Restaurants with long evening shifts lose waiters to walking. They want a food delivery robot that looks like a friendly waiter with a lit face. Staff load one tray in front of it and choose a table. The robot drives there on a fixed route, speaks, waits while seated guests help themselves, then goes on.

Floors are level, indoor and sometimes wet from spills, with no steps, lips or ramps. Markings may be laid on the floor, but no rails. The robot must notice people ahead. Its emergency stop must work without software. Staff must be able to change batteries and reach the electronics with the robot standing on the floor.

The maker is a small service-robot firm. It has machining, sheet-metal, welding, plastics, printing, painting and electronics shops, and regular suppliers of castings, mouldings, extrusions, springs, composites and catalogue parts.

| Target | Value |
|---|---|
| Volume | 200 a year |
| Tray | standard baking pan, 600 x 400 x 25 mm |
| Payload | 6 kg |
| Tray rim above floor | 700 to 900 mm |
| Length, width, height | at most 1,000 x 700 x 1,550 mm |
| Mass, empty | at most 65 kg |
| Travel speed | 0.7 m/s |
| Emergency stop from 0.7 m/s | within 0.5 m |
| Supply and draw at full drive | 24 V battery, 60 W |
| Running time per charge | 8 h |
| Press on the loaded tray's front rim, no wheel lifting | 100 N |
| Sideways push 1.1 m up, no wheel lifting | 50 N |
| Gentle hollows and humps in the floor | 5 mm, without losing drive |
| Steady push on a person in its way | at most 50 N |

# The design

**A tray held out in front**

The hard part is balance. The pan must hang ahead of the body where guests can reach it, and people will lean on it. I set the pan crosswise, centred 408 mm ahead of the drive axle, with its rim at 812 mm. Lengthwise, with the same gap to the chest, the robot would be 1,091 mm long, over the limit. Crosswise it is 891 mm.

Moving arms would look livelier, but holding the payload alone takes 60 N x 0.408 m = 24 N·m all through a trip. Fixed arms do the job.

My mass budget is 50 kg. Adding up the pieces gives nearer 56 kg, so I size for 62 kg loaded, or 608 N. I estimate the loaded centre of gravity at 33 mm ahead of the axle and 461 mm up.

**Wheels**

I put two driven wheels in the middle and four castors round them. With the driven axle 200 mm further back, turning on the spot would sweep a tray corner through a radius of 852 mm instead of 666 mm.

Rigid driven wheels between castors would hang over a hollow. Each drive therefore sits on a swing arm, pivoted 90 mm ahead of the axle, with a spring 58 mm behind it. The spring gives 1.08 N/mm x 38.5 mm = 41.6 N. The lever makes that 41.6 x 148/90 = 68 N at the tyre, and the drive unit's own weight brings it to about 84 N. The wheel can rise 9 mm to a rubber pad and drop 12 mm, where it still bears about 49 N.

The front castors trail to 170 mm ahead of the axle. Both rear ones lift when a press on the middle of the tray rim reaches (608 x 0.137 - 168 x 0.170)/0.438 = 125 N. At the 50 kg budget, with the same centre of gravity, it is 107 N.

This settles the batteries. Two sealed 12 V, 22 Ah lead batteries weigh 12.8 kg and sit 160 mm behind the axle. A lithium pack of about 4 kg would move the centre of gravity to 65 mm ahead, and the rear would lift at about 60 N. Lead is the useful ballast here. If someone leans harder, two acetal skids, 8 mm off the floor, catch the robot at about 5 degrees.

**Drive**

Accelerating 62 kg at 0.3 m/s² takes 19 N. Rolling resistance at 3% takes 18 N. That is 18.4 N a wheel, or 1.1 N·m on a 120 mm wheel. A bought 24 V, 25 W planetary gearmotor gives 1.5 N·m at 150 rpm, which is 0.94 m/s. Grip of 0.22 is enough on a level floor, and 0.38 at full drop.

Each motor is 121 mm long and 42 mm across, so both fit in line between the wheels with 26 mm between their tails. A jaw coupling drives a 12 mm axle in two 6001 bearings, which keep wheel load off the gearhead. The arm is milled from 6061-T6, because it has to line up the gearhead with the bearing housing. At 400 arms a year I avoid a casting tool that would still leave every bore to machine.

**Carrying the tray past the shells**

Thin plastic shells shouldn't carry the tray, so steel runs inside the arms. A 100 N press at a front corner loads the nearer arm with about 1.2 times that force: 100 x 1.2 x 0.608 m, plus half the moment of payload and tray, is about 90 N·m at the elbow. The 20 x 20 x 3 mm forearm tube sees about 100 MPa. Between elbow and mast, the solid 20 mm stub sees 90,000/(0.208 x 20³) = 54 MPa in torsion. Both are S235.

The stubs slide into a 25 mm square beam in a welded mast of 20 mm tube. Below the mast are two aluminium decks, eight hexagon pillars and a 4 mm steel chassis plate. These parts are laser-cut, sawn, drilled or turned, and need no moulds or dies. A bent aluminium carrier is bolted to the forearm tubes at the hands, and four knurled nuts release the tray.

**The skin at 200 a year**

The side panels are about a metre high. Injection tools that size can't be justified at this volume, and hand-laid fibreglass takes long labour on every piece. I vacuum-form ABS, 3 mm on the mean, then trim it and paint all but the white face. Forming asks for draft and generous radii, and I expect the deepest places to thin to 1.5 to 2.2 mm. The two head shells are formed in hollow tools, so their outer faces are true where ears and lenses sit. Curved joining strips, head lips and shoulder cleats are printed in PA12.

**Finding the way and stopping**

A mapping scanner would avoid floor markings, but the routes are fixed and markings are allowed. Two magnetic sensors follow a tape 30 mm below them, and a card reader recognises the tables. Two ultrasonic sensors under the tray have 60-degree beams that cover its width from about 250 mm ahead of the rim. Five infrared sensors look out low through a dark window.

The stop button cuts a relay coil directly and also gates the motor drivers. The relay then lays the drivers' supply across a brake resistor. I estimate at most 90 N of braking. The rear castors would lift at 54.7 N·m/0.461 m, about 120 N.

Power leads stay mostly in the base. The signal loom climbs through rubber grommets and is tied to the mast. Motor leads hang in slack loops, since the arms move. The ultrasonic leads unplug at the skirt.

**Building and opening it**

Drive units are built on the bench and bolted under the chassis with the castors; the springs go in from above. Sensors, battery tray, decks and boards follow, then mast and neck. Side and front panels are bonded to their cleats on the frame, which serves as the jig. Arms, tray carrier and head come next.

The back panel, rear skirt and hatch go on after these, with screws from outside, and the tray comes last. The panels come off again with the robot standing, and the main and driver boards lie behind them. For batteries, staff remove the hatch and a steel gate, pull one plug and slide both out.

**Check against the brief**

- Volume: not shown. The processes suit 200 a year, but the hours for 5,800 printed PA12 pieces must be worked out.
- Tray and payload: met, 600 x 400 x 25 mm pan and 6 kg, at about 100 MPa of the forearms' 235 with a corner press.
- Rim height: met, 812 mm, within 700 to 900 mm.
- Size: met, 891 x 600 x 1,392 mm; the limit is 1,000 x 700 x 1,550 mm.
- Mass: met, 50 kg budgeted and about 56 kg estimated of 65 kg allowed.
- Speed: met on the motor's rating, 0.94 m/s for 0.7 m/s.
- Emergency stop: works without software. Distance to be tested; I estimate 0.4 m if the tyres grip. Braking unloads them, so 90 N needs 45/(84 - 45 x 60/90) = 0.83, and the distance with sliding tyres must be worked out.
- 24 V: met. 60 W: missed at the motors' rating, 2 x 1.5 x 24 = 72 W before the electronics. The controller must cap their power, and the result be tested.
- Running time: to be tested. The batteries hold 528 Wh, and a shift at an estimated mean of 30 W takes 240 Wh.
- Tray press: missed at a corner of the front rim, where I estimate that one rear castor lifts at about 65 N. In the middle of the rim it takes 125 N, or 107 N at the lighter budget.
- Sideways push: missed. With the castors swung inward, I estimate that two lift at 42 N. Going on past 2 degrees takes about 70 N. When the castors swivel, they already pass within 10 mm of the skirt, so the front pair could stand wider only further back, where it would bear the tray less well. Both misses call for a larger base, with the castors further out and the batteries further back, worked out for 100 N at the corner and 50 N sideways. It costs larger forming tools and some of the 9 kg in hand.
- Floor: met for travel, 9 mm up and 12 mm down. Grip on a wet floor is to be tested: 5 mm down, a tyre bears about 69 N and needs 18.4/69 = 0.27.
- Push on a person: to be tested. The controller should stop at 30 N, but this rests on software, and there is no contact edge. At the drivers' full 3.6 A the wheels would push with 120 N, so a 43 kilohm resistor on each driver board sets its hardware current limit at 1.5 A, the motors' rated 1.5 N·m. Together they then push with about 2 x 1.5/0.06 = 50 N, less rolling resistance, in the ultrasonic blind zone too. The push must be measured with the current limit at the top of its tolerance, and a start with the castors turned across must be tried with it at the bottom.
- People ahead: missed close to the rim, where the ultrasonic sensors are blind and the infrared ones see only legs. A contact edge that stops the drives must be added there.
- Batteries and electronics: met; a battery end of 181 x 175 mm passes the 330 x 212 mm door, and the rear panels unscrew from outside.
- Lit face, voice, table choice: lamps, speaker and touch screen are drawn; software to be tested.

Other limits remain. The small castors can't climb a square 3 mm lip from rest: the front pair would need 0.54 x 289 N = 156 N, and the motors give 50 N at their current limit. There is no holding brake. The ultrasonic sensors are blind within about 120 mm of the rim. The robot can't reverse safely, because every obstacle sensor looks ahead, so the route must be a loop driven forwards only. The stop button is on the back, out of reach from the tray. That is a miss, and a second one in series must go within reach of the tray. Its place and its lead have still to be worked out: under the tray nobody would see it, and on the chest below the screen it would stand out 39 mm, over the tray's rear rim about 8 mm away.

The model that follows doesn't yet have the larger base, the second stop button or the contact edge. All three must be in it before the robot is released.

design.py (build123d, millimetres) builds the pieces and their assembly, and ends with product, the parts list, where each made piece names the folder of its shop programs. Its other words: bodies: what moves as one, the first standing still; joins: how the copies of a body hold; joints: a tree, each at 0 in the pose drawn; stops: copies that meet at the end of a range; rolls: how it runs on the floor; springs: their two ends; cables: drawn only; order: each copy with the way it comes from, and how far; show: about six seconds of the product at work; along: threaded on before the wire is fixed; carries: the load of its use; yearly: how many are made in a year; spec: the ratings, loads, sizes and flows of such a product; drives: what moves each axis; tools: tool points with their payload. Part 1 of 4:

FILE: design.py
import functools
import math
from bisect import bisect
from itertools import accumulate

from build123d import *

# The robot faces -y; its left hand is at +x; the origin lies under the middle of the drive axle.

# ---------------------------------------------------------------- skin
# Their rows give the inner face. The body's panels are formed over raised tools. The head's two deep shells are formed in hollow tools,
# so that the face on which the ears, the lenses and the seam lie is the true one; what is bonded inside them lies in a glue that fills gaps.
wall = 3  # on the mean
seam = 0.8  # gap between two panels
bond = 0.15  # glue line
tube_bond = 0.2  # glue line round the forearm tube, which is masked there when it is coated
butt = 0.2  # how far a half shell stops short of its parting
hem_z, plinth_z, plinth_lap, waist_z = 28, 72, 22, 775
torso_x = 134  # where the side panels meet chest and back

# z, seam x, front seam y, rear seam y, crown x, fullness, draft
side_rows = [(0, 218, 199, 199, 274, 0.55, 24), (60, 218, 199, 199, 280, 0.55, 24), (190, 218, 199, 199, 282, 0.55, 24),
             (330, 218, 199, 199, 279, 0.55, 24), (450, 211, 194, 194, 270, 0.6, 24), (560, 197, 189, 189, 255, 0.7, 24),
             (650, 173, 186, 186, 228, 0.9, 24), (720, 146, 186, 186, 188, 1.3, 24), (785, 134, 185, 185, 177, 1.9, 22),
             (900, 134, 174, 183, 170, 2.4, 18), (1000, 134, 156, 179, 161, 2.4, 16), (1050, 133, 141, 175, 156, 2.4, 16),
             (1080, 130, 127, 172, 153, 2.4, 16), (1098, 124, 113, 169, 149, 2.4, 16), (1108, 114, 103, 166, 139, 2.4, 16),
             (1115, 100, 95, 163, 117, 2.4, 16)]
# z, front y, share of the centre crease; the rear skirt repeats the front
skirt_rows = [(0, 277, 0), (60, 277, 0), (330, 277, 0), (450, 267, 0.04), (560, 247, 0.2), (650, 224, 0.4), (720, 209, 0.45), (790, 199, 0.45)]
# centre y, centre z, edge y, edge z
chest_rows = [(203, 750, 186, 750), (198, 800, 183, 800), (190, 900, 173, 900), (177, 990, 158, 990), (158, 1042, 141, 1046),
              (127, 1074, 119, 1081), (85, 1087, 82, 1099), (40, 1092, 40, 1105), (-20, 1097, -20, 1108)]
back_rows = [(203, 750, 186, 750), (199, 800, 184, 800), (197, 900, 182, 900), (193, 1000, 178, 1000), (186, 1050, 172, 1056),
             (164, 1079, 156, 1090), (120, 1088, 118, 1101), (50, 1092, 50, 1105), (-20, 1097, -20, 1108)]
torso_crease = 0.35
neck_way, post_way = 50, 18  # holes for the neck and the collar's posts
slot_w, slot_h, slot_r, slot_z = 372, 72, 7, 145
window_t, window_angle, window_h, window_corner = 2, 35, 86, 4
# The skirt's lower part is a true cylinder.
skirt_rise = skirt_rows[0][1] - side_rows[0][2]
skirt_r = (side_rows[0][1] ** 2 + skirt_rise ** 2) / (2 * skirt_rise)
skirt_axis_y = skirt_r - skirt_rows[0][1]
trim_t, trim_low, trim_high, trim_pinch = 1.5, 24, 33, 0.5
door_w, door_h, door_r, door_z = 330, 212, 12, 208  # door to the batteries, the fuse and the breaker
hatch_angle, hatch_h, hatch_corner, hatch_screw_angle, hatch_screw_pitch = 32.5, 240, 14, 30.6, 160
vent_w, vent_h, vent_pitch, vent_count = 4, 50, 2.5, 9
lead_column, lead_z, lead_hole = 5, 745, 10.2  # M8 sockets (IEC 61076-2-104) for the sonar leads, on that column of the skirt's net
lap, lap_gap, seam_strip_zs, seam_strip_t, waist_strip_w, waist_strip_t = 14, 0.4, (165, 460, 755), 3, 236, 4  # strips behind the seams
# floor y, height and lean of the recess in the chest and in the back
recesses = {True: (167, 940, 8), False: (180, 940, 2.5)}
pane_w, pane_h, pane_r, pane_t, recess_bevel = 194, 118, 12, 2, 48
screen_w, screen_h, screen_deep, screen_ears = 166, 100, 16, (120, 114)  # 7 inch module, 154 x 86 active
screen_face = wall + bond + pane_t  # its glass lies flush in the chest pane
recess_screws, head_sink = (182, 80), 6.8
stop_at, switch_at, socket_at = (0, 8), (58, 8), (-58, 8)  # on the switch plate

head_y, head_z = -34, 1255  # parting of the head, and its widest line
head_full, head_taper = (3.1, 4.2), 0.035
# y, half width, top, bottom, sweep of the cheeks
face_rows = [(-14, 200, 1391, 1122, 0), (-34, 199, 1389, 1123, 0), (-72, 196, 1383, 1125, 0.05), (-108, 190, 1369, 1127, 0.12),
             (-132, 177, 1345, 1131, 0.19), (-148, 151, 1304, 1138, 0.23), (-158, 108, 1256, 1149, 0.24), (-163, 52, 1213, 1166, 0.24),
             (-164, 2, 1187, 1184, 0.24)]
skull_rows = [(-54, 198, 1389, 1123, 0), (-34, 197, 1387, 1124, 0), (35, 191, 1378, 1128, 0), (85, 176, 1360, 1136, 0),
              (112, 156, 1339, 1149, 0), (124, 130, 1317, 1167, 0), (126, 105, 1298, 1183, 0)]
eye_x, eye_z, eye_d = 90, 1257, 68
mouth_w, mouth_top, mouth_low, mouth_r = 140, 1173, 1130, 6
chin_proud, chin_gap, chin_ledge = 1, 0.8, 10  # the chin stands in the mouth's opening, and its top is bevelled
ledge_line = [(0, -164), (36, -159), (72, -151)]  # x and y of the bevel's upper edge
mouth_slit = (124, 3)  # over the bevel, before the speaker
sound_y, sound_sweep = -141, 0.13
ear_y, ear_z, ear_w, ear_h, ear_x, ear_rim = 9, 1256, 68, 96, 208, 5
neck_notch_ys = (0, -24)
# The rear head shell slides over a lip that is bonded into the face, and is screwed to that lip alone
lip_ys, lip_t, lip_play, lip_notch = (-48, -16), 3, 0.6, 45
skull_screw_y, skull_screw_angles, skull_hole, skull_boss = -24, (25, 120), 5, (12, 9)  # the angles are taken from the crown
collar_d, collar_y, collar_top, collar_t = 216, -10, 1119, 2
lid_t, collar_post_x, collar_arc = 6, 60, 359.6

arm_t, arm_edges, arm_draft = 56, (20, 9), 3  # edge radius outside and inside
arm_x, arm_z, arm_splay, arm_toe = 220, 751, 5, 4.5
wrist_y = -345
# y and height above the forearm's axis, with the corner's radius
arm_outline = [(wrist_y - 30, -25, 0), (62, -25, 60), (26, 342, 38), (-66, 342, 38), (-88, 25, 62), (wrist_y - 30, 25, 0)]
inset_w, inset_h, inset_t, inset_at = 46, 196, 1.5, (-20, 214)
# The stub alone places the arm. Its pin is clamped to the cleat wherever it lands, within the float
shoulder_at, shoulder_pin_d, shoulder_seat_x, shoulder_seat_t, shoulder_float = (-21, 269), 20, 149, 8, 3
shoulder_way, shoulder_insert_deep = shoulder_pin_d + 2 * shoulder_float + 1, 11
arm_strip_w, arm_strip_t = 6, 12  # backs the seam between an arm's halves
saddle_l, saddle_ys = 8, (-175, -330)
# distance from the wrist, width, top, bottom, corner radius
hand_rows = [(0, 56, 25, -25, 13), (35, 65, 23, -22, 13), (75, 72, 20, -18, 11), (110, 72, 18, -16, 10), (126, 70, 17, -15, 9), (132, 62, 13, -11, 7)]
hand_wall, hand_posts, hand_sections = 2.5, (22, 100), 23
tray_w, tray_d, tray_h, tray_r, tray_y, tray_z = 600, 400, 25, 36, -408, 787
bar_w, bar_y, bar_low = 286, -478, 730
sonar_x, sonar_z = 80, 757
basket_d, basket_h = 296, 64

# ---------------------------------------------------------------- running gear
clear = {3: 3.4, 4: 4.5, 5: 5.5, 6: 6.6, 8: 9}  # clearance holes
clinch_hole = {3: 4.2, 4: 5.4}
sink_m4 = 9  # countersink for ISO 10642
chassis_d, chassis_z, chassis_t = 530, 100, 4
chassis_top = chassis_z + chassis_t
track, wheel_d, wheel_w, rim_d = 400, 120, 32, 100
axle_z = wheel_d / 2
# The castors stand as far out as lets them swivel inside the skirt: the front pair far forward, under the tray's load, and the rear pair wide, against roll.
castor_front, castor_rear, castor_turn = (125, -193), (165, 170), 20  # the front plates are turned to pass the infrared brackets
castor_d, castor_w, castor_h, castor_trail = 50, 20, 70, 23
castor_plate, castor_t, castor_holes = 60, 2, 48
# Two skids stop the robot at 5 degrees if a guest leans on the tray, and then bear 250 N on its rim; they pass the foot of a 1:12 ramp.
skid_at, skid_d, skid_gap, skid_edge, skid_thread, skid_pilot = (84, -246), 25, 8, 3, 29, 33
skid_l = chassis_z - skid_gap
swing_x, swing_t, swing_hub_r, swing_boss_r = 134, 36, 28, 15  # the gearhead's face lies at swing_x
swing_l, spring_arm, nose_h, nose_end = 90, 58, 16, -74
pivot_y, spring_y = -swing_l, spring_arm  # the arms trail: driving presses the wheels down, and braking doesn't lift the body
motor_wall, chamber_d, motor_boss_d, motor_pcd, housing_pcd = 5, 40, 25, 32, 48
motor_d, gearhead_l, can_l, encoder_l, motor_shaft_d, motor_shaft_l = 42, 40, 67, 14, 8, 22
gear_ratio, motor_rpm, motor_torque = 20, 3000, 1.5
bearing_d, bearing_od, bearing_w = 12, 28, 8  # 6001, sealed on both sides
bearing_seat, bearing_float = bearing_od + 0.01, 0.2  # H7: the outer rings slide in and float, so nothing presses through the balls
housing_x = swing_x + swing_t
bearing_xs = (172, 194)
housing_l, housing_flange, housing_spigot, housing_od, housing_thread, housing_pilot = 34, 6, 3, 38, 10, 13
axle_x, axle_l, axle_collar_d, axle_slip, axle_seat = 160, 59.5, 16, 11.97, 12.01
key_x, key_l, key_w = 213.5, 8, 4  # DIN 6885
hub_x, hub_l, hub_web = 202, 18, 8
coupling_x, coupling_l, coupling_d, jaw_hub_l, set_screw_z = 140, 30, 20, 10, 5.5  # its hubs pass the hole of the gearhead's boss
shaft_flat = motor_shaft_d / 2 - 1  # on the motor's shaft, on the axle and in the coupling's bores
bush_d, bush_od, bush_l, bush_flange = 10, 16, 10, (22, 3)
pivot_l, pivot_t, pivot_w, pivot_foot, pivot_screws = 42.4, 4, 36, 34, (23, 18)
swing_mid = swing_x + swing_t / 2
# 1.08 N/mm: each tyre bears 84 N on a level floor, 64 N at the foot of a 1:12 ramp (7 down) and 49 N at the end of its drop (12 down)
spring_od, spring_wire, spring_coils, spring_free, hat_z = 22, 1.8, 12, 101, 132
spring_seat_d, spring_seat_deep = spring_od + 1, 1.5  # in both faces of the nose, so that one arm fits either side
spring_low, spring_top = axle_z + nose_h / 2 - spring_seat_deep, hat_z - bush_flange[1]
guide_d, guide_l, guide_head_d = 10, 100, 16
guide_way, guide_way_y = (13, 17), -spring_arm - 1  # the slot takes the arm's arc, and 2 more either way for the spread of brackets and hat
hat_t, hat_w, hat_span, hat_screws = 4, 40, 40, 76
pad_t = 3

# ---------------------------------------------------------------- frame
pillar_af, pillar_l, pillar_pitch = 16, 200, (240, 260)
deck_t, lower_deck, upper_deck_d = 3, (270, 300), 488
deck_zs = (chassis_top + pillar_l, chassis_top + 2 * pillar_l + deck_t)
deck_tops = tuple(z + deck_t for z in deck_zs)
trunk_x, trunk_y, trunk_d, riser_at = 55, -50, 25, (165, 60)  # cable ways
battery, battery_y, battery_posts = (181, 77, 167), 160, (75, 24)  # 12 V 22 Ah, M5 terminals; they balance the loaded tray
box_t, box_l, box_h, box_play, box_screws, mat_t = 1.5, 150, 30, 0.7, (70, 90), 4
battery_z = chassis_top + box_t + mat_t
battery_top = battery_z + battery[2]
strap_t, strap_w, strap_play, strap_screws, strap_foot, strap_lip = 2, 60, 2, 36, 22, 20
cushion, cushion_gap = (100, 70, 10), 7  # squeezed by 30%, it presses both batteries against the strap
gate_w, gate_tongue, gate_tongue_x = 120, (14, 6), 50
strap_y, gate_y = battery_y - battery[1], battery_y + battery[1] + cushion_gap  # the faces toward the batteries
foot_t, foot_x, foot_size = 5, 110, (50, 290)
tube, upright_wall, upright_pitch, shoulder_z, shoulder_t = 20, 1.5, (200, 160), 1039, 4
shoulder_top = shoulder_z + shoulder_t
upright_z = deck_tops[1] + foot_t
beam, beam_wall, beam_l, weld_vent = 25, 2, 230, 4
beam_play = (beam - 2 * beam_wall - tube) / 2
beam_hole, stub_washer = 13, (24, 2)  # wide on its M8, so that the arm slides in until its shoulder pin seats
support_wall, stub_corner, stub_from, stub_past, stub_screws, forearm_end = 3, 1.5, 30, 12, (45, 75), -462
bracket_t, bracket_w, bracket_zs, bracket_bolt = 2, 224, (872, 1008), 14
rivet_hole, rivet_head = 7, 1  # blind rivet nuts M5
neck_d, neck_wall, neck_flange_d, neck_flange_t, neck_pcd, neck_bore, head_base = 40, 2, 80, 5, 64, 30, 1155
frame_t, frame_front, frame_rear, frame_w, frame_wide = 4, -88, 44, 160, 256
cup_od, cup_id, cup_screws = 74, 64, 88
speaker_z, speaker_screws, mic_way = 1198, 42, (-54, 1185)
mic_at, mic_d, mic_h = (-54, -133, 1142), 9.7, 4.5
carrier_t, carrier_z, carrier_rear, carrier_wings, tray_studs = 4, 779, -250, (410, -464, -350), (230, 175)
tray_stud_y, tray_stud_l = -362, 20
tray_plate, tray_ring, tray_rib = (560, 360), 24, 30  # frame under the whole floor of the pan
cleat_w, cleat_h, cleat_leg, cleat_gap, cleat_shelf, cleat_float = 20, 30, 37, 0.28, 6, 4
shoulder_cleat_x, shoulder_cleat_ys = 128, (-50, 8)
pin_washer = (20, 1.2)
soft_washer, shoulder_cleat_z = (14, 3), shoulder_z - 2.5  # rubber between cleat and plate lets the side panels grow with warmth

# ---------------------------------------------------------------- electrics
board_t, board_corner, standoff_l = 1.6, 3, 8
main_board, main_holes, main_y = (150, 100), (140, 90), 25
main_plugs = {"right encoder": (-56, -42), "right driver": (-39, -42), **{f"eye {n}": (13 * (n - 3), -42) for n in range(1, 6)},
              "left driver": (39, -42), "left encoder": (56, -42), "screen": (-57, 42), "right sonar": (-41, 42), "left sonar": (-25, 42),
              "lamps": (-8, 42), "5 V": (7, 42), "12 V": (21, 42), "stop": (39, 42), "relay": (55, 42), "24 V sense": (66, -12), "charger": (66, 12),
              "front track": (-66, -20), "rear track": (-66, 0), "reader": (-66, 20)}
roof, roof_t, roof_post_l = (166, 130), 3, 90  # keeps spills off the main board
driver_board, driver_holes, driver_at = (64, 48), (56, 40), (55, -105)
driver_plugs = {"supply": (-8, -17), "motor": (0, 17), "signal": (12, -18)}
lamp_d, lamp_holes = 56, 42
converter, converter_holes, converter_at = (64, 44, 22), 76, (55, 60)
guide_y, guide_sensor, guide_gap, guide_screws, guide_foot = 82, (160, 25, 30), 30, 100, 18
reader, reader_at, reader_holes, reader_drop = (90, 60, 15), (0, -180), 70, 60
# Infrared eyes behind the slot: their places round the skirt, and their aims. The beams of 15 degrees overlap from 450 ahead and span the robot's width at 800.
eye_angles, eye_aims, eye_r, eye_screws = (-20, -10, 0, 10, 20), (-12, -4, 0, 4, 12), 324, (17, 16)
rail_l, rail_screws, module_w, module_l, module_h = 72, 50, 17.5, 82, 66  # EN 60715 rail, 35 x 7.5
rail_at = (castor_rear[0] + castor_holes / 2, castor_rear[1] - castor_holes / 2)  # a castor bolt's head stands in its middle hole
module_screws, module_step, cage_pitch = 32, 50, 5.3  # place, height and pitch of the terminals
resistor_at, resistor_holes, resistor_l = (203, 80), (18.3, 19.8), 51
pack_plug, pack_plug_nose, pack_screws, pack_poles = (36.5, 48, 16), 15, (19, 14), 16  # 50 A battery connector
# It stands on edge inside the door, with room for a finger on both sides, and its plug is drawn straight out through the door.
pack_bracket_at, pack_bracket_w, pack_foot, pack_foot_screws, pack_socket_at = (-143, 170), 34, 25, (18, 17), (146, 170)
pack_fuse = (12, 32, 14)
xlr_hole, xlr_screws, xlr_pins = 24, (19, 24), [(4, 0), (-4, 0), (0, -3.5)]  # XLR, D size: plus, minus, inhibit
tie_zs, tie_w, tie_t, tie_room = (680, 810), 3.6, 1.2, 7
clip_y = -345  # of the sonar leads under the carrier

LOW = (Align.CENTER, Align.CENTER, Align.MIN)
HIGH = (Align.CENTER, Align.CENTER, Align.MAX)
CUT = Mode.SUBTRACT
FLIP, ABOUT = Rot(180, 0, 0), Rot(0, 0, 180)
TO_X, TO_FRONT, TO_REAR = Rot(0, 90, 0), Rot(90, 0, 0), Rot(-90, 0, 0)  # a piece's z along +x, -y, +y


def grid(dx, dy, x=0, y=0):
    """The four corners of a rectangle."""
    return [(x + i * dx / 2, y + j * dy / 2) for j in (-1, 1) for i in (-1, 1)]


def pair(x, y):
    return [(x, y), (-x, y)]


def polar(d, count=4, start=45):
    return [(d / 2 * math.cos(a), d / 2 * math.sin(a)) for a in (math.radians(start + 360 * k / count) for k in range(count))]


def space(x=(-999, 999), y=(-999, 999), z=(-999, 1999)):
    """The room between given limits."""
    return Solid.make_box(x[1] - x[0], y[1] - y[0], z[1] - z[0], Plane((x[0], y[0], z[0])))


def holes(d, spots):
    """Round holes in the sketch in hand."""
    with Locations(*spots):
        Circle(d / 2, mode=CUT)


def on_skirt(angle, z, r):
    """A place on the skirt's cylinder, its z pointing out."""
    return Pos(0, skirt_axis_y, z) * Rot(0, 0, angle) * Pos(0, -r, 0) * TO_FRONT


def on_recess(front):
    """The inner face of the recess's floor, its z pointing out."""
    y, z, lean = recesses[front]
    return Pos(0, -y, z) * Rot(90 - lean, 0, 0)


def on_forearm(hand):
    """The elbow, with y back along the forearm; hand is 1 for the left and -1 for the right."""
    return Pos(hand * arm_x, 0, arm_z) * Rot(0, 0, -hand * arm_toe)


def on_arm(hand):
    """The middle plane of an arm's cover."""
    return on_forearm(hand) * Rot(0, -hand * arm_splay, 0) * Location(Plane.YZ)


def spot(place, *offset):
    return (place * Pos(*offset)).position


shoulder_pin = spot(on_arm(1), *shoulder_at, (wall - arm_t) / 2)
carrier_screws = [spot(on_forearm(hand), 0, wrist_y - y, 0) for hand in (1, -1) for y in hand_posts]
pillar_spots = grid(*pillar_pitch)
castor_plates = [Pos(s * x, y, castor_h) * Rot(0, 0, -s * turn) for (x, y), turn in ((castor_front, castor_turn), (castor_rear, 0)) for s in (-1, 1)]
castor_centres = [tuple(plate.position)[:2] for plate in castor_plates]
castor_spots = [tuple(spot(plate, *p, 0))[:2] for plate in castor_plates for p in grid(castor_holes, castor_holes)]
skid_spots = pair(*skid_at)
pivot_spots = [p for x in (swing_mid, -swing_mid) for p in grid(pivot_l + 2 * pivot_screws[0], pivot_screws[1], x, pivot_y)]
hat_spots = grid(2 * swing_mid, hat_screws, 0, spring_y)
guide_spots = grid(guide_screws, 2 * (guide_y + guide_foot))
reader_spots = grid(0, reader_holes, *reader_at)[::2]
rail_spots = [(rail_at[0], rail_at[1] + s * rail_screws / 2) for s in (-1, 1)]
eye_frames = [Pos(0, skirt_axis_y, chassis_top) * Rot(0, 0, a) * Pos(0, -eye_r, 0) * Rot(0, 0, aim - a) for a, aim in zip(eye_angles, eye_aims)]
eye_spots = [tuple(spot(frame, *p, 0))[:2] for frame in eye_frames for p in pair(eye_screws[1] / 2, eye_screws[0])]
driver_spots = [p for x, y in pair(*driver_at) for p in grid(*driver_holes, x, y)]
converter_spots = [p for x, y in pair(*converter_at) for p in grid(0, converter_holes, x, y)[::2]]
main_spots = grid(*main_holes, 0, main_y)
trunk_spots = pair(trunk_x, trunk_y)
shoulder_cleat_spots = [p for y in shoulder_cleat_ys for p in pair(shoulder_cleat_x, y)]
cup_spots = grid(2 * eye_x, cup_screws, 0, eye_z)
lamp_spots = [p for x in (eye_x, -eye_x) for p in grid(lamp_holes, 0, x, eye_z)[:2]]
tray_stud_spots = grid(*tray_studs, 0, tray_stud_y)
collar_spots = pair(collar_post_x, 0)  # on the seam, so that the back panel comes off under the head
box_spots = grid(*box_screws, 0, battery_y)
strap_spots = pair(strap_screws / 2, strap_y - strap_foot + 8)
resistor_spots = grid(*resistor_holes, *resistor_at)[::3]
pack_spots = grid(0, pack_foot_screws[0], pack_bracket_at[0] - pack_foot_screws[1], pack_bracket_at[1])[::2]
hatch_spots = grid(2 * hatch_screw_angle, hatch_screw_pitch, 0, door_z)  # angle and height


# ---------------------------------------------------------------- sculpted bodies
UP, BACK = (0, 0, 1), (0, 1, 0)


def smooth(rows, count, size=4):
    """Rows at even steps, on curves that pass through the given rows and never overshoot them."""
    steps = [math.dist(a[:size], b[:size]) for a, b in zip(rows, rows[1:])]
    rates = [[(v - u) / h for u, v in zip(a, b)] for a, b, h in zip(rows, rows[1:], steps)]
    slopes = [rates[0], *([2 * p * q / (p + q) if p * q > 0 else 0 for p, q in zip(a, b)] for a, b in zip(rates, rates[1:])), rates[-1]]
    run, out = [0, *accumulate(steps)], []
    for i in range(count):
        s = run[-1] * i / (count - 1)
        k = min(bisect(run, s) - 1, len(steps) - 1)
        t, h = (s - run[k]) / steps[k], steps[k]
        out.append([(1 + 2 * t) * (1 - t) ** 2 * a + t * (1 - t) ** 2 * h * p + t * t * (3 - 2 * t) * b + t * t * (t - 1) * h * q
                    for a, b, p, q in zip(rows[k], rows[k + 1], slopes[k], slopes[k + 1])])
    return out


def along(line, run, s):
    """The point of a fine polyline at which the measure run reaches s."""
    k = max(min(bisect(run, s) - 1, len(line) - 2), 0)
    return line[k] + (line[k + 1] - line[k]) * ((s - run[k]) / (run[k + 1] - run[k]))


def spaced(line, count):
    """Points at even steps along a fine polyline."""
    run = [0, *accumulate((b - a).length for a, b in zip(line, line[1:]))]
    return [along(line, run, run[-1] * k / (count - 1)) for k in range(count)]


def row_at(rows, z):
    """The row at height z of a smoothed table."""
    fine = smooth(rows, 300, 1)
    k = min(bisect([r[0] for r in fine], z) - 1, len(fine) - 2)
    return [a + (b - a) * (z - fine[k][0]) / (fine[k + 1][0] - fine[k][0]) for a, b in zip(fine[k], fine[k + 1])]


def grown(net, depth, ends):
    """A net of sections moved outward along its normals. Its first and last section stay in their planes, whose normals are ends."""
    def slope(line, i):
        if i in (0, len(line) - 1):
            way = 1 if i == 0 else -1
            return (line[i + way] * 4 - line[i] * 3 - line[i + 2 * way]) * way
        return line[i + 1] - line[i - 1]
    columns, out = list(zip(*net)), []
    for k, row in enumerate(net):
        moves = [slope(row, j).cross(slope(columns[j], k)).normalized() * depth for j in range(len(row))]
        if k in (0, len(net) - 1) and (end := ends[k > 0]):
            moves = [m - Vector(end) * m.dot(Vector(end)) for m in moves]
        out.append([p + m for p, m in zip(row, moves)])
    return out


def spline(points):
    return Edge.make_spline(points, parameters=list(range(len(points))))


def across(half):
    """A half section that starts at x = 0, and its mirror image: two edges that meet at the centre crease."""
    half = [Vector(0, half[0].Y, half[0].Z), *half[1:]]
    return [spline([Vector(-p.X, p.Y, p.Z) for p in half[::-1]]), spline(half)]


def closed(front, back):
    """The outline between two runs of edges that lie side by side."""
    return Wire([*front, Edge.make_line(front[-1] @ 1, back[-1] @ 1), *back[::-1], Edge.make_line(back[0] @ 0, front[0] @ 0)])


def layer(net, inner, outer, ends, edges):
    """The solid between two depths of a net."""
    return Solid.make_loft([closed(edges(a), edges(b)) for a, b in zip(grown(net, outer, ends), grown(net, inner, ends))])


@functools.cache
def side_net():
    """Level sections of the left side panel: a conic from each seam to the crown, run on straight past the seam."""
    def half(z, x, y, crown, full, draft, way):
        lean = math.tan(math.radians(draft))
        a, b, c = Vector(x, way * y, z), Vector(crown, way * (y - (crown - x) * lean), z), Vector(crown, 0, z)
        conic = [(a * (1 - t) ** 2 + b * 2 * full * t * (1 - t) + c * t * t) / ((1 - t) ** 2 + 2 * full * t * (1 - t) + t * t) for t in (k / 80 for k in range(81))]
        return [a + Vector(-14, way * 14 * lean, 0), *conic]
    return [spaced(half(z, x, front, *rest, -1) + half(z, x, rear, *rest, 1)[-2::-1], 37) for z, x, front, rear, *rest in smooth(side_rows, 72, 5)]


def whole(row):
    return [spline(row)]


@functools.cache
def side_layer(inner, outer, low=-1, high=9999):
    return layer([row for row in side_net() if low < row[0].Z < high], inner, outer, (UP, UP), whole)


@functools.cache
def seam_line():
    """x, y and z of the seam between the skirt and the side panel, from the floor to the waist."""
    return [(x, y, z) for z, x, y, *_ in (row_at(side_rows, (waist_z + 10) * k / 24) for k in range(25))]


def skirt_y(u, z, front, crease):
    """The skirt's inner face at x = u: an arc from the centre to the seam, which takes on a crease toward the waist."""
    _, x, y, *_ = row_at(side_rows, z)
    rise = front - y
    r = (x * x + rise * rise) / (2 * rise)
    return (1 - crease) * (r - math.sqrt(r * r - u * u)) + crease * rise * u / x - front


@functools.cache
def skirt_net():
    """Level half sections of a skirt panel."""
    net = []
    for z, front, crease in smooth(skirt_rows, 28, 1):
        past_seam = row_at(side_rows, z)[1] + 12
        net.append([Vector(u, skirt_y(u, z, front, crease), z) for u in (past_seam * k / 10 for k in range(11))])
    return net


@functools.cache
def skirt_layer(inner, outer):
    return layer(skirt_net(), inner, outer, (UP, UP), across)


@functools.cache
def torso_net(front):
    """Half sections of the chest or the back, from the waist up and over the shoulder."""
    sag = [(t, torso_crease * t + (1 - torso_crease) * t ** 4) for t in (1.08 * k / 8 for k in range(9))]
    return [[Vector(torso_x * t, (y - ye) * g - y, z + (ze - z) * g) for t, g in sag] for y, z, ye, ze in smooth(chest_rows if front else back_rows, 36, 2)]


@functools.cache
def torso_layer(front, inner, outer):
    return layer(torso_net(front), inner, outer, (UP, BACK), across)


def recess_body(front, depth):
    """The bevelled recess in the chest or the back; depth 0 is its outer face, wall its inner."""
    slope, deep = math.radians(recess_bevel), 26
    with BuildPart() as recess:
        for up in (0, deep):
            grow = 1 + depth * math.tan(slope / 2) + up / math.tan(slope)
            with BuildSketch(Plane(on_recess(front)).offset(wall - depth + up)):
                RectangleRounded(pane_w + 2 * grow, pane_h + 2 * grow, pane_r + grow)
        loft()
    return recess.part


@functools.cache
def head_body(front, depth):
    """The face or the back of the head as a solid, lofted through rings from the parting to the nose or the flat back."""
    rows, net = face_rows if front else skull_rows, []
    for y, half, top, low, sweep in smooth(rows, 30 if front else 20):
        mid, high, ring = (top + low) / 2, (top - low) / 2, []
        for t in (math.pi * k / 240 for k in range(241)):
            power = 2 / head_full[t > math.pi / 2]
            z = mid + high * math.copysign(abs(math.cos(t)) ** power, math.cos(t))
            x = half * abs(math.sin(t)) ** power * (1 - head_taper * (z - head_z) / 100)
            ring.append(Vector(x, y + sweep * x * (1 + x / rows[0][1]) / 2, z))
        net.append(spaced(ring, 19)[::-1] if front else spaced(ring, 19))
    net = grown(net, depth, (BACK, None))
    net[-1] = [Vector(p.X, rows[-1][0] + (-depth if front else depth), p.Z) for p in net[-1]]
    return Solid.make_loft([Wire(across([*ring[:-1], Vector(0, ring[-1].Y, ring[-1].Z)])) for ring in net])


def arm_face(depth):
    """An arm's outline on its middle plane; depth shrinks it."""
    with BuildSketch(mode=Mode.PRIVATE) as shape:
        Polygon(*[p[:2] for p in arm_outline], align=None)
        for y, z, r in arm_outline:
            if r:
                fillet(shape.vertices().sort_by_distance((y, z, 0))[0], r)
    outline = shape.face().outer_wire()
    return Face(outline.offset_2d(-depth, kind=Kind.INTERSECTION) if depth else outline)


@functools.cache
def arm_body(depth, outer, hand=1):
    """The outer or inner half of an arm as a solid, on the arm's middle plane; depth shrinks it."""
    face = arm_face(depth)
    with BuildPart() as half:
        extrude(face, arm_t / 2 - depth, dir=UP, taper=arm_draft)
        fillet([e for e in half.edges().group_by(Axis.Z)[-1] if e.center().X > wrist_y], arm_edges[not outer] - depth)
    return half.part if (hand > 0) == outer else half.part.mirror(Plane.XY)


# ---------------------------------------------------------------- shells and what is bonded to them
def side_outline():
    """What is kept of a side panel, seen from the side. Above the waist its rim runs out into one plane."""
    _, y, z = seam_line()[-1]
    with BuildSketch(Plane.YZ) as outline:
        with BuildLine():
            edges = [Spline([(s * y, z) for _, y, z in seam_line()]) for s in (-1, 1)]
            Polyline((-y, z), (-y, head_z), (y, head_z), (y, z))
            Line(edges[0] @ 0, edges[1] @ 0)
        make_face()
    return outline.sketch


def side_openings():
    """The ways for the arm's support and its shoulder pin"""
    with BuildSketch(Plane.YZ) as ways:
        with Locations((0, arm_z)):
            RectangleRounded(tube + 8, tube + 8, 6)
        with Locations((shoulder_pin.Y, shoulder_pin.Z)):
            Circle(shoulder_way / 2)
    return ways.sketch


@functools.cache
def make_left_side_panel():
    with BuildPart() as panel:
        add(side_layer(0, wall))
        add(space(x=(torso_x, 999), z=(plinth_z, head_z)), mode=Mode.INTERSECT)
        extrude(side_outline(), chassis_d, dir=(1, 0, 0), mode=Mode.INTERSECT)
        extrude(side_openings(), chassis_d, dir=(1, 0, 0), mode=CUT)
    return panel.part


def other_hand(shape):
    with BuildPart() as piece:
        mirror(shape, Plane.YZ)
    return piece.part


def make_right_side_panel():
    return other_hand(make_left_side_panel())


plinth_x = side_rows[0][1] + 1


def make_plinth():
    with BuildPart() as plinth:
        add(side_layer(-wall - bond, -bond, high=200))
        add(space(x=(plinth_x, 999), z=(hem_z, plinth_z + plinth_lap)), mode=Mode.INTERSECT)
    return plinth.part


def skirt_outline():
    with BuildSketch(Plane.XZ) as outline:
        with BuildLine():
            a, b = [Spline([(s * (x - seam), z) for x, _, z in seam_line()]) for s in (-1, 1)]
            Line(a @ 0, b @ 0)
            Line(a @ 1, b @ 1)
        make_face()
    return outline.sketch


def skirt_opening(front):
    with BuildSketch(Plane.XZ) as opening:
        with Locations((0, slot_z if front else door_z)):
            RectangleRounded(*((slot_w, slot_h, slot_r) if front else (door_w, door_h, door_r)))
    return opening.sketch


def on_net(rows, j, z):
    """The point on column j of a net at height z, and the outward normal there."""
    k = bisect([row[0].Z for row in rows], z) - 1
    share = (z - rows[k][0].Z) / (rows[k + 1][0].Z - rows[k][0].Z)
    before, point, after = (rows[k][i] + (rows[k + 1][i] - rows[k][i]) * share for i in (j - 1, j, j + 1))
    return point, (after - before).cross(rows[k + 1][j] - rows[k][j]).normalized()


@functools.cache
def lead_places():
    """The left and the right socket's place on the inside of the front skirt, z pointing out."""
    point, normal = on_net(skirt_net(), lead_column, lead_z)
    point, normal = min(skirt_layer(0, wall).find_intersection_points(Axis(point - normal * wall, normal)), key=lambda hit: (hit[0] - point).length)
    return [Location(Plane((s * point.X, point.Y, point.Z), z_dir=(-s * normal.X, -normal.Y, -normal.Z))) for s in (1, -1)]


def skirt_holes(front):
    """Place and diameter of each drilled hole."""
    if front:
        return [(place, lead_hole) for place in lead_places()]
    return [(on_skirt(a, z, skirt_r), clear[4]) for a, z in hatch_spots] + [(place, clear[4] + 0.5) for place in skirt_fixings(0)]


def skirt(front):
    with BuildPart() as panel:
        add(skirt_layer(0, wall))
        add(space(z=(hem_z, waist_z)), mode=Mode.INTERSECT)
        extrude(skirt_outline(), chassis_d, dir=(0, -1, 0), mode=Mode.INTERSECT)
        extrude(skirt_opening(front), chassis_d, dir=(0, -1, 0), mode=CUT)
        for place, d in skirt_holes(front):
            with Locations(place):
                Cylinder(d / 2, 30, mode=CUT)
    return panel.part


def make_skirt_front():
    return skirt(True)


def make_skirt_back():
    return skirt(False)


def recess_window():
    with BuildSketch() as window:
        RectangleRounded(screen_w + 3, screen_h + 3, 5.5)
    return window.sketch


def panel_window(front):
    """The window as the router sees it, from the front."""
    with BuildSketch(Plane.XZ) as window:
        with Locations((0, recesses[front][1])):
            RectangleRounded(screen_w + 3, screen_h + 3, 5.5)
    return window.sketch


shoulder_holes = [(0, 0, neck_way), *[(x, y, post_way) for x, y in collar_spots]]


def torso_panel(front):
    with BuildPart() as panel:
        add(torso_layer(front, 0, wall))
        add(recess_body(front, wall) & torso_layer(front, -30, wall / 2))
        fillet(panel.edges(Select.NEW), wall)
        add(recess_body(front, 0), mode=CUT)
        fillet(panel.edges(Select.NEW), 2 * wall)
        add(space((seam - torso_x, torso_x - seam), (-999, -seam / 2), (waist_z + seam, head_z)), mode=Mode.INTERSECT)
        extrude(panel_window(front), chassis_d, dir=(0, -1, 0), mode=CUT)
        with Locations(on_recess(front) * Pos(0, 0, wall)), Locations(*grid(*recess_screws)):
            if front:
                CounterSinkHole(clear[3] / 2, head_sink / 2, 2 * wall, 90)
            else:
                Hole(clear[3] / 2, 2 * wall)
        for x, y, d in shoulder_holes:
            with Locations((x, y, shoulder_z)):
                Cylinder(d / 2, 100, align=LOW, mode=CUT)
    return panel.part


def waist_strip(front):
    """Laps the seam between a skirt and the panel above it from inside"""
    depths, middle, x = (-bond - waist_strip_t, -bond), waist_z + seam / 2, (-waist_strip_w / 2, waist_strip_w / 2)
    with BuildPart() as strip:
        add(skirt_layer(*depths) & space(x, z=(middle - lap, middle)))
        add(torso_layer(front, *depths) & space(x, z=(middle, middle + lap)))
    return strip.part


def make_front_waist_strip():
    return waist_strip(True)


def make_rear_waist_strip():
    return waist_strip(False)


@functools.cache
def seam_strip_net():
    """Level sections of the outer face of the strip behind the front left seam: a point behind the skirt, then four behind the side panel, from the seam on."""
    net = []
    for side in grown(side_net(), -bond, (UP, UP)):
        if seam_strip_zs[0] - 40 < (z := side[2].Z) < seam_strip_zs[-1] + 80:
            x = row_at(side_rows, z)[1]
            rim = spline(side).positions([k / 200 for k in range(24)])
            behind_side = [along(rim, [p.X for p in rim], x + lap * k / 3) for k in range(4)]
            net.append([Vector(x - lap, skirt_y(x - lap, *row_at(skirt_rows, z)) + lap_gap, z), *[Vector(p.X, p.Y, z) for p in behind_side]])
    return net


def seam_strip_face(row, depth=0):
    """The section of the strip's outer face, or of one that lies so deep under it."""
    chords = [row[min(k + 1, len(row) - 1)] - row[max(k - 1, 0)] for k in range(len(row))]
    row = [p + Vector(0, depth * chord.length / chord.X, 0) for p, chord in zip(row, chords)]
    return [Edge.make_line(*row[:2]), spline(row[1:])]


@functools.cache
def seam_strip(k):
    """Bonded inside the side panel's edge; the skirt's edge lies on it"""
    with BuildPart() as strip:
        add(Solid.make_loft([closed(seam_strip_face(row), seam_strip_face(row, seam_strip_t)) for row in seam_strip_net()]))
        add(space(z=(seam_strip_zs[k] + seam, seam_strip_zs[k + 1])), mode=Mode.INTERSECT)
    return strip.part


def make_left_lower_seam_strip():
    return seam_strip(0)


def make_left_upper_seam_strip():
    return seam_strip(1)


def make_right_lower_seam_strip():
    return other_hand(seam_strip(0))


def make_right_upper_seam_strip():
    return other_hand(seam_strip(1))


def make_chest_panel():
    return torso_panel(True)


def make_back_panel():
    return torso_panel(False)


def curved_pane(r, t, angle, z, high, corner):
    """A rolled sheet on the skirt's cylinder."""
    with BuildPart() as pane:
        with BuildSketch(Plane(on_skirt(-angle, z, r + t / 2) * Rot(0, 90, 0))):
            Rectangle(t, high)
        revolve(axis=Axis((0, skirt_axis_y, 0), UP), revolution_arc=2 * angle)
        fillet([e for e in pane.edges() if e.length < 2 * t], corner)
    return pane.part


window_r, hatch_r = skirt_r - bond - window_t, skirt_r + wall + 0.1
vent_angles = [(k - (vent_count - 1) / 2) * vent_pitch for k in range(vent_count)]
vent_z = door_z + door_h / 4


def make_slot_window():
    """Black acrylic of the grade that passes infrared."""
    with BuildPart() as window:
        add(curved_pane(window_r, window_t, window_angle, slot_z, window_h, window_corner))
    return window.part


def make_hatch():
    with BuildPart() as hatch:
        add(curved_pane(hatch_r, wall, hatch_angle, door_z, hatch_h, hatch_corner))
        with Locations(*[on_skirt(a, z, hatch_r) for a, z in hatch_spots]):
            Cylinder(clear[4] / 2, 4 * wall, mode=CUT)
        for angle in vent_angles:  # the batteries breathe here
            with BuildSketch(Plane(on_skirt(angle, vent_z, hatch_r))):
                SlotOverall(vent_h, vent_w, rotation=90)
            extrude(amount=2 * wall, both=True, mode=CUT)
    return hatch.part


def make_hatch_boss():
    with BuildPart() as boss:
        Cylinder(9, 10, align=HIGH)
        chamfer(boss.edges().group_by(Axis.Z)[0], 1)
        Hole(2.5, 10)  # heat-set insert M4
    return boss.part


def make_chest_pane():
    with BuildPart() as pane:
        with BuildSketch():
            RectangleRounded(pane_w, pane_h, pane_r)
            RectangleRounded(screen_w + 0.8, screen_h + 0.8, 3.4, mode=CUT)
        extrude(amount=pane_t)
    return pane.part


def make_switch_plate():
    with BuildPart() as plate:
        with BuildSketch():
            RectangleRounded(pane_w, pane_h, pane_r)
            holes(clear[3], grid(*recess_screws))
            holes(22.3, [stop_at])  # IEC 60947-5-1, 22 mm
            holes(20, [switch_at])
            holes(xlr_hole, [socket_at])
            holes(clear[3], grid(*xlr_screws, *socket_at)[1:3])
        extrude(amount=pane_t)
    return plate.part


# The angles that carry the panels, screwed under a deck through slots
# They go on the frame first and the front and side panels are bonded to them there, so the frame is the jig. The rear skirt is screwed to its four from outside.
# Each has its panel's net, the column of that net and the depth under it at which it lies, and the deck's underside.
cleats = {"Lower skirt cleat": (skirt_net, 8, 0, chassis_z), "Upper skirt cleat": (skirt_net, 5, -0.1, deck_zs[1]),
          "Plinth cleat": (side_net, 9, wall + bond, chassis_z), "Side cleat": (side_net, 12, 0, deck_zs[1])}


@functools.cache
def cleat_seat(name):
    """The middle of an angle's bonded face, at the front left, and the panel's normal there."""
    net, j, depth, top = cleats[name]
    point, normal = on_net(net(), j, top - cleat_h / 2 - bracket_t)
    return point - normal * (depth + cleat_gap), normal


def cleat_path(name):
    """The screw's hole lies at the origin, and the panel toward -y."""
    point, normal = cleat_seat(name)
    lean = math.asin(normal.Z)
    face = lambda z: (bracket_t / 2 / math.cos(lean) - cleat_leg + (z + cleats[name][3] - point.Z) * math.tan(lean), z)
    return [(9, -bracket_t / 2), face(-bracket_t / 2), face(-cleat_h)]


def cleat_places(name):
    """Both angles of the front or the left panel, then those of the opposite one."""
    point, normal = cleat_seat(name)
    turn = math.degrees(math.atan2(normal.X, -normal.Y))
    x, y, _ = spot(Pos(point) * Rot(0, 0, turn), 0, cleat_leg, 0)
    two = ((x, y, turn), (-x, y, -turn) if cleats[name][0] is skirt_net else (x, -y, 180 - turn))
    return [side * Pos(x, y, cleats[name][3]) * Rot(0, 0, turn) for side in (Location(), ABOUT) for x, y, turn in two]


def cleat_face(name):
    """The middle of an angle's outer face in its own coordinates, z pointing at the panel."""
    point, normal = cleat_seat(name)
    return Pos(0, -cleat_leg, point.Z - cleats[name][3]) * Rot(90 - math.degrees(math.asin(normal.Z)), 0, 0)


def skirt_fixings(k, out=0):
    """The faces of the four angles behind the front (0) or the rear (1) skirt."""
    return [place * cleat_face(name) * Pos(0, 0, out) for name in cleats if cleats[name][0] is skirt_net for place in cleat_places(name)[2 * k:2 * k + 2]]


def cleat(name):
    with BuildPart() as angle:
        bent(cleat_path(name), bracket_t, cleat_w)
        with BuildSketch():
            if cleats[name][3] == chassis_z:
                SlotCenterToCenter(cleat_float, clear[4], rotation=90)
            else:
                Circle(clinch_hole[4] / 2)
        extrude(amount=-bracket_t, mode=CUT)
        if cleats[name][0] is skirt_net:
            with Locations(cleat_face(name)):
                Hole(clinch_hole[4] / 2, 2 * bracket_t)
    return angle.part


def make_lower_skirt_cleat():
    return cleat("Lower skirt cleat")


def make_upper_skirt_cleat():
    return cleat("Upper skirt cleat")


def make_plinth_cleat():
    return cleat("Plinth cleat")


def make_side_cleat():
    return cleat("Side cleat")


lower_cleats, upper_cleats = ([place for name in cleats if cleats[name][3] == top for place in cleat_places(name)] for top in (chassis_z, deck_zs[1]))
lower_cleat_spots, upper_cleat_spots = ([tuple(place.position)[:2] for place in places] for places in (lower_cleats, upper_cleats))


@functools.cache
def make_left_shoulder_cleat():
    ys = (shoulder_cleat_ys[0] - 10, shoulder_cleat_ys[1] + 10)
    with BuildPart() as ledge:
        add(space((shoulder_seat_x - shoulder_seat_t, torso_x + 40), ys, (shoulder_pin.Z - shoulder_way / 2 - 8, shoulder_cleat_z)))
        add(space((shoulder_cleat_x - 10, shoulder_seat_x), ys, (shoulder_cleat_z - cleat_shelf, shoulder_cleat_z)))
        add(side_layer(-bond, 30, 950, 1075), mode=CUT)
        with Locations(*[(shoulder_cleat_x, y, shoulder_cleat_z) for y in shoulder_cleat_ys]):
            Hole(clear[4] / 2, cleat_shelf)
        with Locations(Pos(shoulder_seat_x, shoulder_pin.Y, shoulder_pin.Z) * TO_X):
            Cylinder(shoulder_way / 2, 30, align=LOW, mode=CUT)
            Cylinder(2.5 + shoulder_float, 30, mode=CUT)  # wide on its M5
    return ledge.part


def make_right_shoulder_cleat():
    return other_hand(make_left_shoulder_cleat())


def make_skirt_trim():
    with BuildPart() as trim:
        add(skirt_layer(-trim_t, wall + trim_t) & space((3 - plinth_x, plinth_x - 3), z=(trim_low, trim_high)))
        add(skirt_layer(trim_pinch, wall - trim_pinch) & space(z=(hem_z, plinth_z)), mode=CUT)
    return trim.part


def make_plinth_trim():
    with BuildPart() as trim:
        add(side_layer(-wall - bond - trim_t, trim_t - bond, high=200) & space(x=(plinth_x + 2, 999), z=(trim_low, trim_high)))
        add(side_layer(trim_pinch - wall - bond, -bond - trim_pinch, high=200) & space(z=(hem_z, plinth_z)), mode=CUT)
    return trim.part


on_collar = Pos(0, collar_y, 0)


@functools.cache
def collar_hem():
    """Angle from the rear and height of the collar's lower edge, which stands just clear of the shoulders."""
    def shoulder(angle, r):
        p = spot(on_collar * Rot(0, 0, angle), 0, r, 0)
        ray = Axis((abs(p.X) + 0.01, -abs(p.Y), collar_top), (0, 0, -1))
        return max(hit.Z for hit, _ in torso_layer(p.Y < 0, 0, wall).find_intersection_points(ray))
    half = [(a, max(shoulder(a, collar_d / 2 - less) for less in (0, collar_t)) + 0.6) for a in range(0, 181, 10)]
    return half + [(360 - a, z) for a, z in half[-2:0:-1]]


def collar_edge(r):
    return Edge.make_spline([spot(on_collar * Rot(0, 0, a), 0, r, z) for a, z in collar_hem()], periodic=True, parameters=list(range(len(collar_hem()) + 1)))


def make_collar():
    """A rolled band; its seam lies at the rear."""
    under = Solid.extrude(Face.make_surface_from_curves(collar_edge(collar_d / 2 - 8), collar_edge(collar_d / 2 + 8)), (0, 0, -100))
    with BuildPart() as collar:
        with Locations(on_collar * Pos(0, 0, collar_top) * Rot(0, 0, 90 + (360 - collar_arc) / 2)):
            Cylinder(collar_d / 2, 60, collar_arc, align=(Align.NONE, Align.NONE, Align.MAX))
            Cylinder(collar_d / 2 - collar_t, 200, mode=CUT)
        add(under, mode=CUT)
    return collar.part


def make_collar_lid():
    with BuildPart() as lid:
        with BuildSketch():
            with Locations(on_collar):
                Circle(collar_d / 2 - collar_t - bond)
            holes(neck_flange_d + 4, [(0, 0)])
        extrude(amount=lid_t)
        with Locations(*[(x, y, lid_t) for x, y in collar_spots]):
            CounterSinkHole(clear[4] / 2, sink_m4 / 2, counter_sink_angle=90)
    return lid.part


def face_openings():
    with BuildSketch(Plane.XZ) as openings:
        with Locations(*pair(eye_x, eye_z)):
            Circle(eye_d / 2)
        with Locations((0, (mouth_top + mouth_low) / 2)):
            RectangleRounded(mouth_w, mouth_top - mouth_low, mouth_r)
    return openings.sketch


def make_face_shell():
    with BuildPart() as shell:
        add(head_body(True, wall) & space(y=(-999, head_y - butt)))
        add(head_body(True, 0), mode=CUT)
        extrude(face_openings(), 200, dir=(0, -1, 0), mode=CUT)
    return shell.part


@functools.cache
def skull_places():
    """The screws' places on the inside of the rear head shell, z pointing out: upper left and right, then lower left and right."""
    places = []
    for angle in skull_screw_angles:
        ray = Axis((0, skull_screw_y, head_z), spot(Rot(0, angle, 0), *UP))
        point, normal = max(head_body(False, 0).find_intersection_points(ray), key=lambda hit: hit[0].X)
        places += [Location(Plane((s * point.X, point.Y, point.Z), z_dir=(s * normal.X, normal.Y, normal.Z))) for s in (1, -1)]
    return places


def make_rear_head_shell():
    with BuildPart() as shell:
        add(head_body(False, wall) & space(y=(head_y + butt, 999)))
        add(head_body(False, 0), mode=CUT)
        with Locations(*[(0, y, head_base) for y in neck_notch_ys]):
            Cylinder(neck_way / 2, 100, align=HIGH, mode=CUT)
        with Locations(*skull_places()):
            Cylinder(skull_hole / 2, 4 * wall, mode=CUT)
    return shell.part


skull_boss_top = Pos(0, 0, -0.3)


@functools.cache
def head_lip(upper):
    """A quarter of the lip: bonded into the face, it reaches under the rear shell and takes one of its screws"""
    x, z = ((seam / 2, 999), (head_z + seam / 2, 1999)) if upper else ((lip_notch, 999), (0, head_z - seam / 2))
    seat = skull_places()[0 if upper else 2] * skull_boss_top
    with BuildPart() as boss:
        with Locations(seat):
            Cylinder(skull_boss[0] / 2, skull_boss[1], align=HIGH)
        add(head_body(False, -bond), mode=Mode.INTERSECT)
    with BuildPart() as lip:
        add(head_body(True, -bond) & space(x, (lip_ys[0], head_y - butt), z))
        add(head_body(False, -lip_play) & space(x, (head_y - 1, lip_ys[1]), z))
        add(head_body(False, -lip_play - lip_t), mode=CUT)
        add(boss.part)
        with Locations(seat):
            Hole(2.5, skull_boss[1])  # heat-set insert M4
    return lip.part


def make_left_upper_head_lip():
    return head_lip(True)


def make_left_lower_head_lip():
    return head_lip(False)


def make_right_upper_head_lip():
    return other_hand(head_lip(True))


def make_right_lower_head_lip():
    return other_hand(head_lip(False))


on_eye = Pos(eye_x, frame_front, eye_z) * TO_FRONT


@functools.cache
def make_left_eye_lens():
    with BuildPart() as lens:
        with Locations(on_eye):
            Cylinder(eye_d / 2 - bond, 80, align=LOW)
        add(head_body(True, wall), mode=Mode.INTERSECT)
        add(head_body(True, 0), mode=CUT)
    return lens.part


def make_right_eye_lens():
    return other_hand(make_left_eye_lens())


@functools.cache
def make_left_eye_cup():
    with BuildPart() as cup:
        with Locations(on_eye):
            Cylinder(cup_od / 2, 80, align=LOW)
            with GridLocations(0, cup_screws, 1, 2):
                Box(12, 18, 12, align=LOW)
                Cylinder(2.5, 9, align=LOW, mode=CUT)  # heat-set inserts M4
            Cylinder(cup_id / 2, 80, align=LOW, mode=CUT)
        add(head_body(True, -bond), mode=Mode.INTERSECT)
    return cup.part


def make_right_eye_cup():
    return other_hand(make_left_eye_cup())


def chin():
    """What stands in the mouth's opening. Its top is bevelled back, along the face's crease."""
    top, low, half, reach = mouth_top - chin_gap, mouth_low + chin_gap, mouth_w / 2 - chin_gap, 2 * (wall + chin_proud)
    with BuildPart() as block:
        with BuildSketch(Plane.XZ.offset(100)):
            with Locations((0, (top + low) / 2)):
                RectangleRounded(2 * half, top - low, mouth_r - chin_gap)
        extrude(amount=100)
        add(head_body(True, wall + chin_proud), mode=Mode.INTERSECT)
        add(head_body(True, -bond - 1), mode=CUT)
        for s in (1, -1):
            for x, y in ledge_line:
                with BuildSketch(Plane.YZ.offset(s * x)):
                    Polygon((y, mouth_top), (y - reach, mouth_top), (y - reach, mouth_top - 2 * chin_ledge), align=None)
            loft(mode=CUT)
    return block.part

def make_mouth_piece():
    block = chin()
    with BuildPart() as mouth:
        add(space((-mouth_w / 2 - 8, mouth_w / 2 + 8), (-999, -96), (shoulder_z, mouth_top + 7)))
        add(head_body(True, -bond - 2), mode=CUT)
        with Locations(mic_at), Locations((0, 0, mic_h - 1)):  # the microphone's seat
            Cylinder(mic_d / 2 + 2, 20, align=HIGH)
        add(head_body(True, -bond), mode=Mode.INTERSECT)
        add(block)
        with Locations(mic_at):  # its pocket and its port
            Cylinder(mic_d / 2 + bond, mic_h, align=LOW, mode=CUT)
            Cylinder(2, 20, align=HIGH, mode=CUT)
        with BuildSketch(Plane.XY.offset(mouth_low - 10)):  # sound slots under the chin
            with Locations(*[(x, sound_y + sound_sweep * abs(x)) for x in range(-42, 43, 6)]):
                SlotOverall(8, 3, rotation=90)
        extrude(amount=mouth_top - mouth_low - 15, mode=CUT)
        with BuildSketch(Plane.XZ):
            with Locations((0, mouth_top - mouth_slit[1] / 2)):
                SlotOverall(*mouth_slit)
        extrude(amount=200, mode=CUT)
    return mouth.part


on_ear = Plane((ear_x, ear_y, ear_z), (0, 1, 0), (1, 0, 0))
ear_inset = (ear_w - 2 * ear_rim, ear_h - 2 * ear_rim, 14)


@functools.cache
def make_left_ear():
    with BuildPart() as ear:
        for down, grow in ((0, -2), (2, 0), (32, 8)):
            with BuildSketch(on_ear.offset(-down)):
                RectangleRounded(ear_w + 2 * grow, ear_h + 2 * grow, ear_inset[2] + ear_rim + grow)
        loft(ruled=True)
        with BuildSketch(on_ear):
            RectangleRounded(ear_inset[0] + 0.6, ear_inset[1] + 0.6, ear_inset[2] + 0.3)
        extrude(amount=-inset_t, mode=CUT)
        add(head_body(False, wall + bond), mode=CUT)
    return ear.part


def make_right_ear():
    return other_hand(make_left_ear())


def make_ear_inset():
    with BuildPart() as inset:
        with BuildSketch():
            RectangleRounded(*ear_inset)
        extrude(amount=inset_t)
    return inset.part


def arm_openings():
    """The ways for the arm's support and its shoulder pin"""
    with BuildSketch() as ways:
        RectangleRounded(tube + 10, tube + 8, 6)
        with Locations(shoulder_at):
            Circle(shoulder_pin_d / 2 + 1.5)
    return ways.sketch


def arm_cover(outer, hand):
    side = 1 if (hand > 0) == outer else -1
    with BuildPart() as cover:
        add(arm_body(0, outer, hand) & space(x=(wrist_y, 999), z=sorted((side * butt, side * arm_t))))
        add(arm_body(wall, outer, hand), mode=CUT)
        if not outer:
            extrude(arm_openings(), arm_t, both=True, mode=CUT)
    return cover.part


def make_left_outer_arm_cover():
    return arm_cover(True, 1)


def make_left_inner_arm_cover():
    return arm_cover(False, 1)


def make_right_outer_arm_cover():
    return arm_cover(True, -1)


def make_right_inner_arm_cover():
    return arm_cover(False, -1)


def make_arm_inset():
    with BuildPart() as inset:
        with BuildSketch():
            RectangleRounded(inset_w, inset_h, 14)
        extrude(amount=inset_t)
    return inset.part


arm_strip_depth = wall + bond + arm_strip_t / 2 * math.tan(math.radians(arm_draft))


def make_arm_strip():
    """Runs behind the whole seam; both halves are bonded to it, and the glue fills the seam"""
    with BuildPart() as strip:
        extrude(arm_face(arm_strip_depth), arm_strip_t / 2, both=True)
        extrude(arm_face(arm_strip_depth + arm_strip_w), arm_strip_t, both=True, mode=CUT)
        add(space(x=(-999, wrist_y)), mode=CUT)
    return strip.part


def make_arm_saddle():
    """Fills the left forearm round its support, with z along it; turned end for end it fits the right one."""
    across_arm = Plane((saddle_ys[0], 0, 0), (0, 1, 0), (1, 0, 0))
    halves = [across_arm.to_local_coords(arm_body(wall + bond, outer)) & space(z=(-saddle_l / 2, saddle_l / 2)) for outer in (True, False)]
    with BuildPart() as saddle:
        add(halves)
        with BuildSketch():
            RectangleRounded(tube + 2 * tube_bond, tube + 2 * tube_bond, 4, rotation=arm_splay)
            with Locations(*pair(arm_outline[-1][1], 0)):  # notches for the strip
                RectangleRounded(2 * (arm_strip_depth + arm_strip_w + lap_gap), arm_strip_t + 2 * lap_gap, 1)
        extrude(amount=saddle_l, both=True, mode=CUT)
    return saddle.part


@functools.cache
def make_left_shoulder_block():
    room = arm_t - 2 * (wall + bond)
    with BuildPart() as block:
        with Locations(on_arm(1) * Pos(*shoulder_at, 0)):
            Cylinder(20, room)
            with Locations((0, 0, 6)):
                Cylinder(15, room, mode=CUT)
        with Locations(Pos(shoulder_seat_x, shoulder_pin.Y, shoulder_pin.Z) * TO_X):
            Cylinder(shoulder_pin_d / 2, shoulder_pin.X - shoulder_seat_x + 2 * wall, align=LOW)
            chamfer(block.edges().group_by(Axis.X)[0], 0.8)
            Cylinder(clear[5] / 2, shoulder_insert_deep, align=LOW, mode=CUT)
            with Locations((0, 0, shoulder_insert_deep)):  # the heat-set insert M5 goes in from behind, so that its screw can't draw it out
                Cylinder(3, 8, align=HIGH, mode=CUT)
                Cylinder(4.5, 25, align=LOW, mode=CUT)
    return block.part


def make_right_shoulder_block():
    return other_hand(make_left_shoulder_block())


def hand_body(depth):
    """The hand's outside, or the body that lies so deep under its sides."""
    with BuildPart() as body:
        for y, wide, top, low, r in smooth(hand_rows, hand_sections, 1):
            with BuildSketch(Plane.XZ.offset(y)):
                with Locations((0, (top + low) / 2)):
                    RectangleRounded(wide - 2 * depth, top - low - 2 * depth, r - depth)
        loft()
    return body.part
